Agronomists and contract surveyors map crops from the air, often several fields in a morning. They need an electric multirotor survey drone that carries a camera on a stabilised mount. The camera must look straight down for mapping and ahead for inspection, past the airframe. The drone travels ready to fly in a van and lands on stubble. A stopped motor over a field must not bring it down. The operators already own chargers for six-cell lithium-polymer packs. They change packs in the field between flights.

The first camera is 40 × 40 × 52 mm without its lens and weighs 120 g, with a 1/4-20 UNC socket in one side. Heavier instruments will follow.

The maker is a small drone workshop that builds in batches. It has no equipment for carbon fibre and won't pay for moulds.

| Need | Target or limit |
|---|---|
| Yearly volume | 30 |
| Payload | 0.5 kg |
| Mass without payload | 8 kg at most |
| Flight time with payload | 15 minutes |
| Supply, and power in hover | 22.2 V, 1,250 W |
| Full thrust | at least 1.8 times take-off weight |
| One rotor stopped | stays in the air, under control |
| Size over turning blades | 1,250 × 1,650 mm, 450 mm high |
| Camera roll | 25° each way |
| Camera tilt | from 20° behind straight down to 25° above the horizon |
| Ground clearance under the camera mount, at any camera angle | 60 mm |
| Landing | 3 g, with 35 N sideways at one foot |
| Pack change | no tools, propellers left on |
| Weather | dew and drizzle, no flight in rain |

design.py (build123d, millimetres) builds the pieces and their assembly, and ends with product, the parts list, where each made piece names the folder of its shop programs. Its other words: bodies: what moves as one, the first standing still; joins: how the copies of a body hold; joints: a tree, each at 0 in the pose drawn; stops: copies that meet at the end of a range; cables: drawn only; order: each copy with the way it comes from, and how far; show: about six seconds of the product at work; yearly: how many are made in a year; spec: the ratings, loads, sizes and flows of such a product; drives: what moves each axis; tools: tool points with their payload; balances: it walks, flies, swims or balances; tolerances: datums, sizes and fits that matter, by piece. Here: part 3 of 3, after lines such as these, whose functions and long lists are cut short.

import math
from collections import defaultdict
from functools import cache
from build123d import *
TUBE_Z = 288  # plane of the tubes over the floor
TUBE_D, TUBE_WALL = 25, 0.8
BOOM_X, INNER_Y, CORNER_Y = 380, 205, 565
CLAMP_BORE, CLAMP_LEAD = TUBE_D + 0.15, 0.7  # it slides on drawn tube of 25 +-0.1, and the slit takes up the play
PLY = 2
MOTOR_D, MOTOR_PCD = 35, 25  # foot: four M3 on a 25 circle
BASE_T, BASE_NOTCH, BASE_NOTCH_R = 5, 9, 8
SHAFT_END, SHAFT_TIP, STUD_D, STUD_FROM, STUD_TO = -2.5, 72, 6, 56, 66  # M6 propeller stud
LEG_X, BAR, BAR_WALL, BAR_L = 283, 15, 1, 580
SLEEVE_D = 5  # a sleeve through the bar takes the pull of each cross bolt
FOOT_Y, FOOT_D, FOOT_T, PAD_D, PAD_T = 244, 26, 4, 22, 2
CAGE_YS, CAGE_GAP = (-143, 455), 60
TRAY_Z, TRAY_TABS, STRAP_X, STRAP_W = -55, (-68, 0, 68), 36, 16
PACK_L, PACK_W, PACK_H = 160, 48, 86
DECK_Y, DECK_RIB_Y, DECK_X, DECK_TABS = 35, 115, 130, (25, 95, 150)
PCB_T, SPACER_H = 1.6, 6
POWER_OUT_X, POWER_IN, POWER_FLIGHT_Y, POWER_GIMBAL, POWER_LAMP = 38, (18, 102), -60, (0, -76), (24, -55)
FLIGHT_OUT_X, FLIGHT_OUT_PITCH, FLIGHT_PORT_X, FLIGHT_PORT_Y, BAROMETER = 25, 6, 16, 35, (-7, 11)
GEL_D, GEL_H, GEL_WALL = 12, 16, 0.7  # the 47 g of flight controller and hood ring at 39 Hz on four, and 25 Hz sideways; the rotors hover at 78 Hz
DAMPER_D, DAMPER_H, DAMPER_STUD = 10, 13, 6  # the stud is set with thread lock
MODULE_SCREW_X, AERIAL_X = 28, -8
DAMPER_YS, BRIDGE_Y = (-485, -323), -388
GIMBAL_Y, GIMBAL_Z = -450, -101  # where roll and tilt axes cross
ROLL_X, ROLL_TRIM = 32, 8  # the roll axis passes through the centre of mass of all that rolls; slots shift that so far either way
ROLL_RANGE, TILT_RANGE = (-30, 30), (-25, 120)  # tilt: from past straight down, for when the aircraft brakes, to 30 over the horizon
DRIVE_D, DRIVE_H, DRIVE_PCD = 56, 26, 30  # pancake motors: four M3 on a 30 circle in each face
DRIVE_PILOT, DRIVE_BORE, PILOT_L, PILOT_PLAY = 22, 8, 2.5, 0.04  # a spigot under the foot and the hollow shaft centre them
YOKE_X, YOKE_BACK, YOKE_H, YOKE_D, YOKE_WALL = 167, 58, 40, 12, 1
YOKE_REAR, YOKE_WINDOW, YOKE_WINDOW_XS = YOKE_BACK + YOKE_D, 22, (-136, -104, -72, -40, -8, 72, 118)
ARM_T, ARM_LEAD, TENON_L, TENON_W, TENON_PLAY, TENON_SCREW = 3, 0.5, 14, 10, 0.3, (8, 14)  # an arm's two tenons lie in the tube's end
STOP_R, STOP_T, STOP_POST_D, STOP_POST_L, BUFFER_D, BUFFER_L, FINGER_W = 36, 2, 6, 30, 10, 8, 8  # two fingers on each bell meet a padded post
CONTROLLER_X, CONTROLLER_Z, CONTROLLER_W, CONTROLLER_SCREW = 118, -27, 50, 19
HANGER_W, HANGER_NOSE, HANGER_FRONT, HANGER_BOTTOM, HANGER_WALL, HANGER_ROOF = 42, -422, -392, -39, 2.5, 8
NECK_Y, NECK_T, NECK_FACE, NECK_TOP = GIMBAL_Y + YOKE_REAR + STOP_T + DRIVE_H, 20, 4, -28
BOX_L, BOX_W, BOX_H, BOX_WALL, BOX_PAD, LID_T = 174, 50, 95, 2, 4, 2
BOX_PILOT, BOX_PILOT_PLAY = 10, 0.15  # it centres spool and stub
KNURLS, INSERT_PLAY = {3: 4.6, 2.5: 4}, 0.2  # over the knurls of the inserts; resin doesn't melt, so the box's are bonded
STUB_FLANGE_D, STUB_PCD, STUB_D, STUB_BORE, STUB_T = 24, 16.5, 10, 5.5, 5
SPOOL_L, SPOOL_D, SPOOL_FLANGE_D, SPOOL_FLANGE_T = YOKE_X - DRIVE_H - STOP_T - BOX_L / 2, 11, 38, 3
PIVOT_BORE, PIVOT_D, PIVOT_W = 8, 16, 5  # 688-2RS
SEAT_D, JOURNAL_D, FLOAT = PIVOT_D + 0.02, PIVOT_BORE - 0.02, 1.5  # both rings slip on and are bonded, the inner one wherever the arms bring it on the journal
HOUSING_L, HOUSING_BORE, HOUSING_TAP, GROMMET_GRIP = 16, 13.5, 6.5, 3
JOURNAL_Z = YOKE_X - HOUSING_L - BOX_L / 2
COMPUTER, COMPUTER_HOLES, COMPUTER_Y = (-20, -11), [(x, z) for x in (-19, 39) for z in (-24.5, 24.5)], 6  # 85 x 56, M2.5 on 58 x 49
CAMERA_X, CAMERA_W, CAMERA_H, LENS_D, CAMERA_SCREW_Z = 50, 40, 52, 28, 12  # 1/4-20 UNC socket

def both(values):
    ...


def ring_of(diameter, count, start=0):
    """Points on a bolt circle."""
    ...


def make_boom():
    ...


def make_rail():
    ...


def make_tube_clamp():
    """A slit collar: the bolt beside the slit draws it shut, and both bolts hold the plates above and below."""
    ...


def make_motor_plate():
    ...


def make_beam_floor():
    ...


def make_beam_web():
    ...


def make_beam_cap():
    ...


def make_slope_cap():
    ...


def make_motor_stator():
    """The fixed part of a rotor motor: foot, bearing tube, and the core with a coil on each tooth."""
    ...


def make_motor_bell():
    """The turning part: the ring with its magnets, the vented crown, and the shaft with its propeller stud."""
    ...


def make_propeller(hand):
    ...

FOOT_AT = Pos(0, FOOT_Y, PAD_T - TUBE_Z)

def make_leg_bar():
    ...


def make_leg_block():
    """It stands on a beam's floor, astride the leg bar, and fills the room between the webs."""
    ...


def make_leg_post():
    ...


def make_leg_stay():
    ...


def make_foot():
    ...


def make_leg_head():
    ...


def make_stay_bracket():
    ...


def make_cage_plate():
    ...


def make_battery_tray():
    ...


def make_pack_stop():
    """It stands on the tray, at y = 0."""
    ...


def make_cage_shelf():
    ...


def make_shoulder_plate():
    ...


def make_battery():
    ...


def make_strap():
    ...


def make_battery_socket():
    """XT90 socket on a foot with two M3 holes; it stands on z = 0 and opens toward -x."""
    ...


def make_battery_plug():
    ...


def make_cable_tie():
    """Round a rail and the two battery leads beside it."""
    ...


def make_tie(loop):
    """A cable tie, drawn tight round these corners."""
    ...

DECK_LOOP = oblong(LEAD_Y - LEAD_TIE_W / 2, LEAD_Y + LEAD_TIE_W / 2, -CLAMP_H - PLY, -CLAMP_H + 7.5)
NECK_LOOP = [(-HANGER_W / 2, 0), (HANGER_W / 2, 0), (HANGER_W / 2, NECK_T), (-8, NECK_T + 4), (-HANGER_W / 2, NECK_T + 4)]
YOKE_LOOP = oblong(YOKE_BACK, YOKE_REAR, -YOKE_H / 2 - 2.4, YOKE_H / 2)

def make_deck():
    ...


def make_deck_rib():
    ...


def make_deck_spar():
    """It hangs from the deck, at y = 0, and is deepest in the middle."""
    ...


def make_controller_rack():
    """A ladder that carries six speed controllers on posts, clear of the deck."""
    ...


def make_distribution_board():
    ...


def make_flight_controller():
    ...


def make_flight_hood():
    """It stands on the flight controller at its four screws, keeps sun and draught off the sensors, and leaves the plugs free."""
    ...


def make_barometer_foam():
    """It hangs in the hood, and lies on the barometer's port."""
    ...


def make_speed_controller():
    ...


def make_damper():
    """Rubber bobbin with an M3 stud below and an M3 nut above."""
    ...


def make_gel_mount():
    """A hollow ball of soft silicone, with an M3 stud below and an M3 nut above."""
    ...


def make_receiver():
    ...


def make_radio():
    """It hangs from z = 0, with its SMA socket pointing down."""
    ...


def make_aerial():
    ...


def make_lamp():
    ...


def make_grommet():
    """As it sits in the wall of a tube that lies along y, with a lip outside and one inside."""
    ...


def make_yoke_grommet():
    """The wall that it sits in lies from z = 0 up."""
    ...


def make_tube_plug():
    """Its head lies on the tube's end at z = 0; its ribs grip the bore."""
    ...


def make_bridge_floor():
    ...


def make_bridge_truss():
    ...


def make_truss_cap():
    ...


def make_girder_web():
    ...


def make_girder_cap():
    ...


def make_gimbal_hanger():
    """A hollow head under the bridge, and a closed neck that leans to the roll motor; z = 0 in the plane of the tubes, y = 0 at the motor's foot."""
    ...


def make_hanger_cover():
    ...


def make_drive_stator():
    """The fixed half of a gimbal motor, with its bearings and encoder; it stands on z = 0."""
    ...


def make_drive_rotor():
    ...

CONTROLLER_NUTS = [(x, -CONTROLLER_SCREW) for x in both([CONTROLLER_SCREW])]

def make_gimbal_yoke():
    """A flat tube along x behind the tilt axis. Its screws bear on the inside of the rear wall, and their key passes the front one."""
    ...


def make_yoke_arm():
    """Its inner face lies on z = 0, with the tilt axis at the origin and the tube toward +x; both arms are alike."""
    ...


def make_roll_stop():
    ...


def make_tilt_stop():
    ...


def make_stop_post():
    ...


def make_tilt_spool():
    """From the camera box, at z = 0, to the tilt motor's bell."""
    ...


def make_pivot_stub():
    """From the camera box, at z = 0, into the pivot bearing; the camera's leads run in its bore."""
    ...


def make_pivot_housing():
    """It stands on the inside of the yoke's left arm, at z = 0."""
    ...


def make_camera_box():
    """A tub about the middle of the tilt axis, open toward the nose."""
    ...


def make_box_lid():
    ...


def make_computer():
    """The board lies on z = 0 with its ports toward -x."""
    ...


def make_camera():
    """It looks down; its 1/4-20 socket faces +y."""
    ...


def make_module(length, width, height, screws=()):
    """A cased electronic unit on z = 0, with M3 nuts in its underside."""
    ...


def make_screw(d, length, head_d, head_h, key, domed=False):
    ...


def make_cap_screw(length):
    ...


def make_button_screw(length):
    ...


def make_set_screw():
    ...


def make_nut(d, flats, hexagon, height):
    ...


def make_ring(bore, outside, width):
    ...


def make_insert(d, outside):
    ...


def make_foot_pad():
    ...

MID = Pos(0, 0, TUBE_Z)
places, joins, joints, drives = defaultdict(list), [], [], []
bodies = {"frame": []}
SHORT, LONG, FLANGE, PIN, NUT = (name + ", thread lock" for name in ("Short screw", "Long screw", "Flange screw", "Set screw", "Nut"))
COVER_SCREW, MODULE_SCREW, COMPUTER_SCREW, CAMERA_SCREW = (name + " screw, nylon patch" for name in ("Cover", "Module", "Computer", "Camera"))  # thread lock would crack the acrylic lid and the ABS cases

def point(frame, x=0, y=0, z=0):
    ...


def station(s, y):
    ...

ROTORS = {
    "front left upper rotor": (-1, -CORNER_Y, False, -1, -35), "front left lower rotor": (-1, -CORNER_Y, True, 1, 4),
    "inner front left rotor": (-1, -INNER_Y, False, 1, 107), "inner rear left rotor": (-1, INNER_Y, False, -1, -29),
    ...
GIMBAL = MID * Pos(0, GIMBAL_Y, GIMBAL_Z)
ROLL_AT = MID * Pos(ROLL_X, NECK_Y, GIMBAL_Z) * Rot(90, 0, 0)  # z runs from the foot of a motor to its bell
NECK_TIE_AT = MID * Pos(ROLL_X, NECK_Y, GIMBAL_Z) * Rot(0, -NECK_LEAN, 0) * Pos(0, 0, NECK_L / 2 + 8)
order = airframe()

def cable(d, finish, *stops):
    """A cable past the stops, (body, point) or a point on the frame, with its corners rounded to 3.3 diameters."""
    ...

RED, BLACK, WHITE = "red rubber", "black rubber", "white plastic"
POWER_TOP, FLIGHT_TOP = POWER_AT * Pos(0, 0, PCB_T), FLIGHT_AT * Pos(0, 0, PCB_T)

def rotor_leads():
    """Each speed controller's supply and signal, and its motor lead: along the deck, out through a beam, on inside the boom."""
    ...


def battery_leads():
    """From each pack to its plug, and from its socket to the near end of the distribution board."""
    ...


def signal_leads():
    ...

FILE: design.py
def gimbal_leads():
    yoke = lambda *at: ("yoke", point(GIMBAL, *at))
    camera = lambda *at: ("camera", point(GIMBAL, *at))
    side, rear, top = CONTROLLER_X - CONTROLLER_W / 2, YOKE_REAR + 6, CONTROLLER_Z + CONTROLLER_W / 2
    neck, under, middle = NECK_Y + NECK_T + 2, -YOKE_H / 2 - 1.2, YOKE_BACK + YOKE_D / 2

    def to_yoke(start, k, *by):
        """Over the boards, forward through rib, cage and beam, down the neck and in a loop under the roll motor; k sets two leads side by side."""
        return [start, [*start[:2], TUBE_Z + 34 + k], point(MID, 119 + k, DECK_Y - 66, 32), point(MID, 119 + k, DECK_Y - DECK_RIB_Y + 12, 6), point(MID, 119 + k, DECK_Y - DECK_RIB_Y - 12, 2),
                point(MID, 119 + k, -INNER_Y - 50, 0), *(point(MID, *at) for at in by), point(NECK_TIE_AT, k - 18, NECK_T + 2), point(MID, k - 30, neck, k - 162),
                yoke(ROLL_X, neck - GIMBAL_Y, k - 62), yoke(side - 21, 98, k - 50)]

    def to_computer(y, z):
        """Under the yoke, and in a loop into the left pivot; y and z set the leads side by side in its bore."""
        lane, out = middle + 2 * y + z, -YOKE_X - ARM_T - 14 - z
        return [yoke(side - 30, lane, under), yoke(-105, lane, under), yoke(-128, rear + y, under - 2), yoke(-150, rear + y, 27 + z), yoke(out, y + 4, 27 + z), yoke(out, y, z), yoke(2 - YOKE_X, y, z),
                camera(8 - BOX_L / 2, y, z), camera(COMPUTER[0] - 44, y - 1, z + 1)]

    over_bridge = [(16, NECK_Y + 4, 54), (4, BRIDGE_Y, 70), (6, HANGER_NOSE - 8, 50), (0, HANGER_NOSE - 4, 16), (-25, HANGER_NOSE + 10, 10), (-25, neck + 4, -8), (-14, neck + 4, -34)]
    yield cable(3, RED, *to_yoke(point(POWER_TOP, *POWER_GIMBAL), 0, *over_bridge), yoke(side - 16, rear, -40), yoke(side, rear, -40))
    yield cable(2, BLACK, *to_yoke(point(FLIGHT_TOP, FLIGHT_PORT_X, -FLIGHT_PORT_Y), 3, (-11, neck + 4, -24)), yoke(side - 12, middle, -36), *to_computer(0, 1.1))
    for finish, y in ((RED, 1), (BLACK, -1)):
        yield cable(1.6, finish, yoke(side + 12 + y, YOKE_REAR, -40), yoke(side + 12 + y, middle - 2, -40), *to_computer(y, -0.9))
    foot = ROLL_AT * Rot(0, 0, 45) * Pos(DRIVE_D / 2, 0, 3.5)
    yield cable(2.5, BLACK, point(foot), point(foot, 38), yoke(side + 12, rear + 2, 46), yoke(side + 12, rear, top))
    x = YOKE_X - 3.5
    yield cable(2.5, BLACK, yoke(x, 0, DRIVE_D / 2), yoke(x, 0, 41), yoke(CONTROLLER_X + 12, rear, 41), yoke(CONTROLLER_X + 12, rear, top))
    yield cable(1.6, RED, camera(-34, 20, 32), camera(-22, 20, 32), camera(-22, -6, 32), camera(-22, -6, 14), camera(-22, COMPUTER_Y - PCB_T, 14))
    for z in range(-7, 8, 2):  # the camera's ribbon
        yield cable(1.8, WHITE, camera(CAMERA_X - CAMERA_W / 2, -5, 24 + z), camera(-4, -5, 24 + z), camera(-4, -20, 22 + z), camera(26, -20, -16 + z), camera(16, COMPUTER_Y - PCB_T, -16 + z))


# Supply:
#   22.2 V (25.2 full): two packs of 10 Ah in parallel, each through an XT90 plug, the hard disconnect, 6 mm2 leads and a 100 A fuse that breaks 2 kA, to the distribution board.
#     At 9.6 kg with the payload it hovers at 4700 rpm on 56 A, for 17 minutes to 80% of the charge. Full throttle takes 162 A and lifts 200 N, the lower rotors counted at three quarters.
#   22.2 V to twelve speed controllers, each through its own 20 A fuse and an XT30 socket, which takes the plug on the controller's 1.5 mm2 leads. Each limits its current to 13.5 A
#     by its shunt, drives one rotor motor through a plugged three-core lead, senses it by its back voltage, and takes its throttle from the flight controller on a two-core lead.
#   22.2 V, 2 A, fused at 3 A, to the gimbal controller, with its serial line, on the four-core lead that loops over the bridge and under the roll motor. The controller drives
#     and reads the roll and the tilt motor with its encoder on a lead each. Its 5 V and sensor bus pass through the left pivot to the computer,
#     and from there to the inertial sensor and, on the ribbon, to the camera.
#   5 V, 3.5 A, from each of two converters, each fused at its input, with the voltage and current signals to the flight controller, where diodes join them: either one flies the aircraft.
#     The spare one also feeds both lamps through a 1 A fuse. Satellite receiver and radio each have a switch on the flight controller that limits a short to 0.85 A.
#   The flight controller's five-core camera lead runs beside the gimbal's and through the left pivot to the computer: position, attitude and time on a serial line, the shutter
#     command, and the moment of exposure, which it logs.
#   The stop switch is on the remote control: it, or the loss of the throttle signal, shuts all twelve bridges. No brakes, no fans.
#   The leads' own plugs aren't drawn (XT30 and MR30 at a speed controller, bullets at a motor, JST at the rest), nor the packs' balance leads, and the gimbal controller's
#     four cores through the pivot are drawn as two
cables = [*rotor_leads(), *battery_leads(), *signal_leads(), *gimbal_leads()]


def all_of(piece, shape):
    return [place * shape for place in places[piece]]


if __name__ == "__main__":
    assembly = Compound(children=[
        *all_of("Boom", make_boom()),  # Boom
        *all_of("Rail", make_rail()),  # Rail
        *all_of("Tube clamp", make_tube_clamp()),  # Tube clamp
        *all_of("Motor plate", make_motor_plate()),  # Motor plate
        *all_of("Beam floor", make_beam_floor()),  # Beam floor
        *all_of("Beam web", make_beam_web()),  # Beam web
        *all_of("Beam cap", make_beam_cap()),  # Beam cap
        *all_of("Slope cap", make_slope_cap()),  # Slope cap
        *all_of("Leg bar", make_leg_bar()),  # Leg bar
        *all_of("Leg block", make_leg_block()),  # Leg block
        *all_of("Leg post", make_leg_post()),  # Leg post
        *all_of("Leg stay", make_leg_stay()),  # Leg stay
        *all_of("Foot", make_foot()),  # Foot
        *all_of("Leg head", make_leg_head()),  # Leg head
        *all_of("Stay bracket", make_stay_bracket()),  # Stay bracket
        *all_of("Cage plate", make_cage_plate()),  # Cage plate
        *all_of("Battery tray", make_battery_tray()),  # Battery tray
        *all_of("Pack stop", make_pack_stop()),  # Pack stop
        *all_of("Cage shelf", make_cage_shelf()),  # Cage shelf
        *all_of("Shoulder plate", make_shoulder_plate()),  # Shoulder plate
        *all_of("Deck", make_deck()),  # Deck
        *all_of("Deck rib", make_deck_rib()),  # Deck rib
        *all_of("Deck spar", make_deck_spar()),  # Deck spar
        *all_of("Controller rack", make_controller_rack()),  # Controller rack
        *all_of("Distribution board", make_distribution_board()),  # Distribution board
        *all_of("Flight controller", make_flight_controller()),  # Flight controller
        *all_of("Flight hood", make_flight_hood()),  # Flight hood
        *all_of("Speed controller", make_speed_controller()),  # Speed controller
        *all_of("Bridge floor", make_bridge_floor()),  # Bridge floor
        *all_of("Bridge truss", make_bridge_truss()),  # Bridge truss
        *all_of("Truss cap", make_truss_cap()),  # Truss cap
        *all_of("Girder web", make_girder_web()),  # Girder web
        *all_of("Girder cap", make_girder_cap()),  # Girder cap
        *all_of("Gimbal hanger", make_gimbal_hanger()),  # Gimbal hanger
        *all_of("Hanger cover", make_hanger_cover()),  # Hanger cover
        *all_of("Gimbal yoke", make_gimbal_yoke()),  # Gimbal yoke
        *all_of("Yoke arm", make_yoke_arm()),  # Yoke arm
        *all_of("Roll stop", make_roll_stop()),  # Roll stop
        *all_of("Tilt stop", make_tilt_stop()),  # Tilt stop
        *all_of("Tilt spool", make_tilt_spool()),  # Tilt spool
        *all_of("Pivot stub", make_pivot_stub()),  # Pivot stub
        *all_of("Pivot housing", make_pivot_housing()),  # Pivot housing
        *all_of("Camera box", make_camera_box()),  # Camera box
        *all_of("Box lid", make_box_lid()),  # Box lid
        *all_of("Motor stator", make_motor_stator()),  # Motor stator
        *all_of("Motor bell", make_motor_bell()),  # Motor bell
        *all_of("Propeller CCW", make_propeller(1)),  # Propeller CCW
        *all_of("Propeller CW", make_propeller(-1)),  # Propeller CW
        *all_of("Propeller washer", make_ring(6.4, 12, 1.6)),  # Propeller washer
        *all_of("Propeller nut", make_nut(STUD_D, 10, 5.2, 7)),  # Propeller nut
        *all_of("Grommet", make_grommet()),  # Grommet
        *all_of("Yoke grommet", make_yoke_grommet()),  # Yoke grommet
        *all_of("Tube plug", make_tube_plug()),  # Tube plug
        *all_of("Foot pad", make_foot_pad()),  # Foot pad
        *all_of("Position lamp", make_lamp()),  # Position lamp
        *all_of("Battery", make_battery()),  # Battery
        *all_of("Battery strap", make_strap()),  # Battery strap
        *all_of("Battery socket", make_battery_socket()),  # Battery socket
        *all_of("Battery plug", make_battery_plug()),  # Battery plug
        *all_of("Cable tie", make_cable_tie()),  # Cable tie
        *all_of("Deck tie", make_tie(DECK_LOOP)),  # Deck tie
        *all_of("Neck tie", make_tie(NECK_LOOP)),  # Neck tie
        *all_of("Yoke tie", make_tie(YOKE_LOOP)),  # Yoke tie
        *all_of("Board spacer", make_ring(3.2, 6, SPACER_H)),  # Board spacer
        *all_of("Damper", make_damper()),  # Damper
        *all_of("Gel mount", make_gel_mount()),  # Gel mount
        *all_of("Barometer foam", make_barometer_foam()),  # Barometer foam
        *all_of("Stop post", make_stop_post()),  # Stop post
        *all_of("Stop buffer", make_ring(STOP_POST_D + 0.05, BUFFER_D, BUFFER_L)),  # Stop buffer
        *all_of("Satellite receiver", make_receiver()),  # Satellite receiver
        *all_of("Radio", make_radio()),  # Radio
        *all_of("Aerial", make_aerial()),  # Aerial
        *all_of("Gimbal motor stator", make_drive_stator()),  # Gimbal motor stator
        *all_of("Gimbal motor rotor", make_drive_rotor()),  # Gimbal motor rotor
        *all_of("Pivot bearing outer ring", make_ring(10.7, PIVOT_D, PIVOT_W)),  # Pivot bearing outer ring
        *all_of("Pivot bearing inner ring", make_ring(PIVOT_BORE, 10.6, PIVOT_W)),  # Pivot bearing inner ring
        *all_of("Gimbal controller", make_module(CONTROLLER_W, CONTROLLER_W, 13, CONTROLLER_NUTS)),  # Gimbal controller
        *all_of("Gimbal sensor", make_module(22, 16, 6)),  # Gimbal sensor
        *all_of("Camera", make_camera()),  # Camera
        *all_of("Camera computer", make_computer()),  # Camera computer
        *all_of("Station bolt", make_cap_screw(45)),  # Station bolt
        *all_of("Clamp bolt", make_cap_screw(40)),  # Clamp bolt
        *all_of("Leg bolt", make_cap_screw(30)),  # Leg bolt
        *all_of("Board bolt", make_button_screw(14)),  # Board bolt
        *all_of(SHORT, make_button_screw(6)),  # Short screw, thread lock
        *all_of(LONG, make_button_screw(8)),  # Long screw, thread lock
        *all_of(FLANGE, make_button_screw(10)),  # Flange screw, thread lock
        *all_of(COVER_SCREW, make_button_screw(8)),  # Cover screw, nylon patch
        *all_of(MODULE_SCREW, make_button_screw(6)),  # Module screw, nylon patch
        *all_of(COMPUTER_SCREW, make_screw(2.5, 6, 4.5, 2.5, 2)),  # Computer screw, nylon patch
        *all_of(PIN, make_set_screw()),  # Set screw, thread lock
        *all_of("Locknut", make_nut(3, 5.5, 2.4, 4)),  # Locknut
        *all_of(NUT, make_nut(3, 5.5, 2.3, 2.4)),  # Nut, thread lock
        *all_of("Insert", make_insert(3, 4)),  # Insert
        *all_of("Bonded insert", make_insert(3, KNURLS[3])),  # Bonded insert
        *all_of("Small insert", make_insert(2.5, KNURLS[2.5])),  # Small insert
        *all_of("Bar sleeve", make_ring(3.2, SLEEVE_D, BAR)),  # Bar sleeve
        *all_of("Rack screw", make_screw(2.9, 9.5, 5.5, 2.4, 2, domed=True)),  # Rack screw
        *all_of("Controller screw", make_screw(2.2, 6.5, 4.2, 1.8, 1.5, domed=True)),  # Controller screw
        *all_of(CAMERA_SCREW, make_screw(6.35, 10, 11, 2.4, 4, domed=True)),  # Camera screw, nylon patch
    ])


# ---------------------------------------------------------------- product
LAMINATE = {"material": "phenolic laminate", "finish": "#1c1c1e plastic"}
ALUMINIUM = {"material": "aluminium 6061-T6", "finish": "#1c1c1e anodised"}
STRUT = {"material": "aluminium 7075-T6", "finish": "#1c1c1e anodised"}
NYLON = {"material": "PA12", "finish": "black plastic"}
BOARD = {"material": "FR4", "finish": "green plastic"}


def made(name, stock, **more):
    return {name: {"folder": name.lower().replace(" ", "_"), **stock, **more}}


def thread(male, d, pitch, start, end):
    return {"male": male, "d": d, "pitch": pitch, "from": list(start), "to": list(end)}


def tapped(points, z0, z1):
    return [thread(False, 3, 0.5, (x, y, z0), (x, y, z1)) for x, y in points]


ROTOR_MOTOR = "brushless outrunner motor 2820 with bearings and M6 propeller stud, balanced, 360 rpm/V, 300 W, sensorless"
GIMBAL_MOTOR = "brushless gimbal motor 5010 with bearings, hollow shaft and magnetic encoder, 0.3 N m"
PIVOT_BEARING = "BEARING 688 2RS, sealed ball bearing 8 x 16 x 5"
pieces = {
    **made("Boom", ALUMINIUM),
    **made("Rail", ALUMINIUM),
    **made("Tube clamp", ALUMINIUM),
    **made("Motor plate", ALUMINIUM),
    **made("Beam floor", LAMINATE),
    **made("Beam web", LAMINATE),
    **made("Beam cap", LAMINATE),
    **made("Slope cap", LAMINATE),
    **made("Leg bar", ALUMINIUM),
    **made("Leg block", NYLON),
    **made("Leg post", STRUT),
    **made("Leg stay", ALUMINIUM),
    **made("Foot", NYLON),
    **made("Leg head", NYLON),
    **made("Stay bracket", NYLON),
    **made("Cage plate", LAMINATE),
    **made("Battery tray", LAMINATE),
    **made("Pack stop", LAMINATE),
    **made("Cage shelf", LAMINATE),
    **made("Shoulder plate", LAMINATE),
    **made("Deck", LAMINATE),
    **made("Deck rib", LAMINATE),
    **made("Deck spar", LAMINATE),
    **made("Controller rack", NYLON),
    **made("Distribution board", BOARD),
    **made("Flight controller", BOARD),
    **made("Flight hood", NYLON),
    **made("Speed controller", BOARD),
    **made("Bridge floor", LAMINATE),
    **made("Bridge truss", LAMINATE),
    **made("Truss cap", LAMINATE),
    **made("Girder web", LAMINATE),
    **made("Girder cap", LAMINATE),
    **made("Gimbal hanger", NYLON),
    **made("Hanger cover", LAMINATE),
    **made("Gimbal yoke", ALUMINIUM),
    **made("Yoke arm", ALUMINIUM),
    **made("Roll stop", ALUMINIUM),
    **made("Tilt stop", ALUMINIUM),
    **made("Tilt spool", ALUMINIUM),
    **made("Pivot stub", ALUMINIUM),
    **made("Pivot housing", ALUMINIUM),
    **made("Camera box", {"material": "resin", "finish": "clear"}),
    **made("Box lid", {"material": "acrylic", "finish": "clear"}),
    "Motor stator": {"bought": ROTOR_MOTOR, "material": "aluminium 6061-T6", "finish": "#1c1c1e anodised", "grams": 72, "threads": tapped(ring_of(MOTOR_PCD, 4, 45), 0, BASE_T)},

    "Motor bell": {"bought": ROTOR_MOTOR, "material": "stainless steel 420", "finish": "black paint", "grams": 72, "threads": [thread(True, STUD_D, 1, (0, 0, STUD_TO), (0, 0, STUD_FROM))]},
    "Propeller CCW": {"bought": "carbon propeller 13 x 6 CCW, wide blade", "material": "carbon fibre", "finish": "#1c1c1e plastic", "grams": 22},
    "Propeller CW": {"bought": "carbon propeller 13 x 6 CW, wide blade", "material": "carbon fibre", "finish": "#1c1c1e plastic", "grams": 22},
    "Propeller washer": {"bought": "ISO7089 M6", "finish": "blackened steel"},
    "Propeller nut": {"bought": "ISO7040 M6", "finish": "blackened steel"},
    "Grommet": {"bought": "push-in grommet 12 x 9.5", "material": "rubber EPDM", "finish": "black rubber"},
    "Yoke grommet": {"bought": "grommet 12 x 9.5 for 3 mm sheet", "material": "rubber EPDM", "finish": "black rubber"},
    "Tube plug": {"bought": "ribbed plug for tube 25 x 0.8 to 1", "material": "rubber EPDM", "finish": "black rubber"},
    "Foot pad": {"bought": "FOOT 22x2"},
    "Position lamp": {"bought": "LED position lamp 5 V 1 W", "material": "PC", "finish": "#c9c2a8 plastic", "grams": 16},
    "Battery": {"bought": "lithium-polymer battery 6S 22.2 V 10 Ah 10C with balance lead, protection and thermistor", "finish": "#5a2a5c plastic", "grams": 1190},
    "Battery strap": {"bought": "hook-and-loop strap 16 x 400", "material": "fabric", "finish": "black fabric", "grams": 4},
    "Battery socket": {"bought": "XT90 socket with screw foot, 90 A", "material": "PA6", "finish": "#e8b040 plastic", "grams": 10},
    "Battery plug": {"bought": "XT90-S anti-spark plug, 90 A", "material": "PA6", "finish": "#e8b040 plastic", "grams": 7},
    **{name: {"bought": "cable tie 3.6 x 200", "material": "PA6", "finish": "black plastic", "flexible": True} for name in ("Cable tie", "Deck tie", "Neck tie", "Yoke tie")},
    "Board spacer": {"bought": "aluminium spacer 6 x 3.2 x 6", "material": "aluminium 6061-T6", "finish": "aluminium"},
    "Damper": {"bought": "rubber bobbin mount 10 x 13, M3 stud and nut", "material": "rubber CR", "finish": "black rubber", "grams": 2.5,
               "threads": [thread(True, 3, 0.5, (0, 0, 0), (0, 0, -DAMPER_STUD)), *tapped([(0, 0)], DAMPER_H, DAMPER_H - 6)]},
    "Gel mount": {"bought": "hollow silicone ball mount 12 x 16, 30 Shore A, 0.7 N/mm and 0.3 N/mm in shear, M3 stud and nut", "material": "silicone", "finish": "#3a3a3e rubber", "grams": 1.5,
                  "threads": [thread(True, 3, 0.5, (0, 0, 0), (0, 0, -5)), *tapped([(0, 0)], GEL_H, GEL_H - 5)]},
    "Barometer foam": {"bought": "self-adhesive open-cell foam pad 10 x 10 x 4", "material": "foam", "finish": "black foam"},
    "Stop post": {"bought": "round aluminium standoff 6 x 30, M3", "material": "aluminium 6061-T6", "finish": "#1c1c1e anodised", "threads": tapped([(0, 0)], 0, 8)},
    "Stop buffer": {"bought": "rubber sleeve 10 x 6 x 8", "material": "rubber EPDM", "finish": "black rubber"},
    "Satellite receiver": {"bought": "GNSS receiver with patch antenna and compass, 5 V 0.1 A", "material": "ASA", "finish": "black plastic", "grams": 24},
    "Radio": {"bought": "control and telemetry radio 2.4 GHz, 5 V 0.5 A, SMA socket", "material": "ABS", "finish": "black plastic", "grams": 22,
              "threads": [*tapped([(x, 0) for x in both([MODULE_SCREW_X])], 0, -8), thread(True, 6.35, 0.706, (AERIAL_X, 0, -10), (AERIAL_X, 0, -16))]},
    "Aerial": {"bought": "whip antenna 2.4 GHz, SMA", "material": "PC", "finish": "black plastic", "grams": 7, "threads": [thread(False, 6.35, 0.706, (0, 0, 0), (0, 0, -7))]},
    "Gimbal motor stator": {"bought": GIMBAL_MOTOR, "material": "aluminium 6061-T6", "finish": "#1c1c1e anodised", "grams": 90, "threads": tapped(ring_of(DRIVE_PCD, 4, 45), 0, 7)},
    "Gimbal motor rotor": {"bought": GIMBAL_MOTOR, "material": "aluminium 6061-T6", "finish": "#1c1c1e anodised", "grams": 55, "threads": tapped(ring_of(DRIVE_PCD, 4, 45), DRIVE_H, DRIVE_H - 6)},
    "Pivot bearing outer ring": {"bought": PIVOT_BEARING, "material": "bearing steel 100Cr6", "finish": "steel"},
    "Pivot bearing inner ring": {"bought": PIVOT_BEARING, "material": "bearing steel 100Cr6", "finish": "steel"},
    "Gimbal controller": {"bought": "two-axis brushless gimbal controller with encoder inputs, 26 V 1.5 A an axis, 5 V 3 A out", "material": "ABS", "finish": "black plastic", "grams": 28, "threads": tapped(CONTROLLER_NUTS, 0, 7)},
    "Gimbal sensor": {"bought": "inertial sensor module for gimbals, 5 V", "material": "ABS", "finish": "black plastic", "grams": 3},
    "Camera": {"bought": "multispectral camera with lens and ribbon cable, 5 V 2 W", "material": "aluminium 6061-T6", "finish": "#7a6654 paint", "grams": 120,
               "threads": [thread(False, 6.35, 1.27, (0, CAMERA_W / 2, CAMERA_SCREW_Z), (0, CAMERA_W / 2 - 7, CAMERA_SCREW_Z))]},
    "Camera computer": {"bought": "single-board computer 85 x 56, 5 V 5 W", "material": "FR4", "finish": "#3f7a48 plastic", "grams": 45},
    "Station bolt": {"bought": "ISO4762 M3x45", "finish": "blackened steel"},
    "Clamp bolt": {"bought": "ISO4762 M3x40", "finish": "blackened steel"},
    "Leg bolt": {"bought": "ISO4762 M3x30"},
    "Board bolt": {"bought": "ISO7380 M3x14"},
    SHORT: {"bought": "ISO7380 M3x6"},
    LONG: {"bought": "ISO7380 M3x8"},
    FLANGE: {"bought": "ISO7380 M3x10"},
    COVER_SCREW: {"bought": "ISO7380 M3x8"},
    MODULE_SCREW: {"bought": "ISO7380 M3x6"},
    COMPUTER_SCREW: {"bought": "ISO4762 M2.5x6"},
    PIN: {"bought": "ISO4026 M3x6"},
    "Locknut": {"bought": "ISO10511 M3", "finish": "blackened steel"},
    NUT: {"bought": "ISO4032 M3", "finish": "blackened steel"},
    "Insert": {"bought": "INSERT M3x5"},
    "Bonded insert": {"bought": "knurled brass bond-in bush M3, 4.6 x 5", "material": "brass C360", "finish": "brass", "threads": tapped([(0, 0)], 0, -5)},
    "Small insert": {"bought": "knurled brass bond-in bush M2.5, 4 x 5", "material": "brass C360", "finish": "brass", "threads": [thread(False, 2.5, 0.45, (0, 0, 0), (0, 0, -5))]},
    "Bar sleeve": {"bought": "aluminium spacer 5 x 3.2 x 15", "material": "aluminium 6061-T6", "finish": "aluminium"},
    "Rack screw": {"bought": "TAPPING 2.9x9.5"},
    "Controller screw": {"bought": "TAPPING 2.2x6.5"},
    CAMERA_SCREW: {"bought": "camera screw 1/4-20 UNC x 10", "material": "stainless steel 304", "threads": [thread(True, 6.35, 1.27, (0, 0, 0), (0, 0, -10))]},
}


def flight(turns, seconds, roll, tilt):
    return {"move": {**{name: 360 * turns for name in ROTORS}, "gimbal roll": roll, "gimbal tilt": tilt}, "seconds": seconds, "steady": True}


product = {
    "name": "Twelve-rotor survey drone with camera gimbal",
    "yearly": 30,
    "pieces": pieces,
    "bodies": bodies,
    "joins": joins,
    "joints": joints,
    "drives": drives,
    "stops": [{"joint": joint, "at": at, "between": between} for joint, ends, between in (("gimbal roll", ROLL_RANGE, ["Roll stop-1", "Stop buffer-1"]), ("gimbal tilt", TILT_RANGE, ["Tilt stop-1", "Stop buffer-2"])) for at in ends],
    "tools": [{"on": "Camera-1", "at": point(GIMBAL, CAMERA_X), "payload_kg": 0.5}],
    "balances": True,
    "cables": cables,
    "order": order,
    "show": [flight(2, 1.5, 0, 90), flight(3.5, 1, 25, 60), flight(6, 2, -25, 30), flight(8, 1.5, 0, 0)],
    "tolerances": {
        "Tube clamp": {"general": "ISO 2768-mK", "features": [{"at": [0, 0, 0], "d": CLAMP_BORE, "size": "H8"}]},
        "Yoke arm": {"general": "ISO 2768-mK", "datums": [[STOP_R + 8, 0, 0]], "features": [{"at": [0, 0, -ARM_T / 2], "size": "H7"}]},
        "Tilt spool": {"general": "ISO 2768-mK", "datums": [[SPOOL_D, 0, SPOOL_L]], "features": [{"at": [(DRIVE_BORE - PILOT_PLAY) / 2, 0, SPOOL_L + STOP_T], "size": "h8"},
                                                                                                {"at": [(BOX_PILOT - BOX_PILOT_PLAY) / 2, 0, -1], "size": "h9"}]},
        "Pivot stub": {"general": "ISO 2768-mK", "datums": [[-STUB_D, 0, 0]], "features": [{"at": [JOURNAL_D / 2, 0, JOURNAL_Z + PIVOT_W / 2], "size": "js6"},
                                                                                          {"at": [(BOX_PILOT - BOX_PILOT_PLAY) / 2, 0, -1], "size": "h9"}]},
        "Pivot housing": {"general": "ISO 2768-mK", "datums": [[YOKE_H / 2 - 2, 0, 0]], "features": [{"at": [0, 0, HOUSING_L - PIVOT_W / 2], "size": "H7"},
                                                                                                    {"at": [(DRIVE_PILOT - PILOT_PLAY) / 2, 0, -1], "size": "h8"}]},
    },
    # Loads: the full thrust of a corner pair; the payload and the packs in a landing at 3 g; a foot that drifts sideways in it.
    "spec": {"grams": 8000, "volts": 22.2, "watts": 1250, "run_hours": 0.25, "use": "outdoor", "rpm": 4700,
             "loads": [{"on": "Boom-1", "newtons": 40, "way": [0, 0, 1], "at": point(station(-1, -CORNER_Y), z=TUBE_D / 2)},
                       {"on": "Camera box-1", "newtons": 30, "way": [0, 0, -1], "at": point(GIMBAL, z=BOX_H / 2)},
                       {"on": "Foot-1", "newtons": 35, "way": [1, 0, 0], "at": point(MID * Pos(-LEG_X, 0, 0) * FOOT_AT, -FOOT_D / 2, 0, 2)},
                       {"on": "Battery tray-2", "newtons": 35, "way": [0, 0, -1], "at": point(MID, 0, CAGE_YS[1] + PACK_W / 2, TRAY_Z + PLY / 2)}]},
}
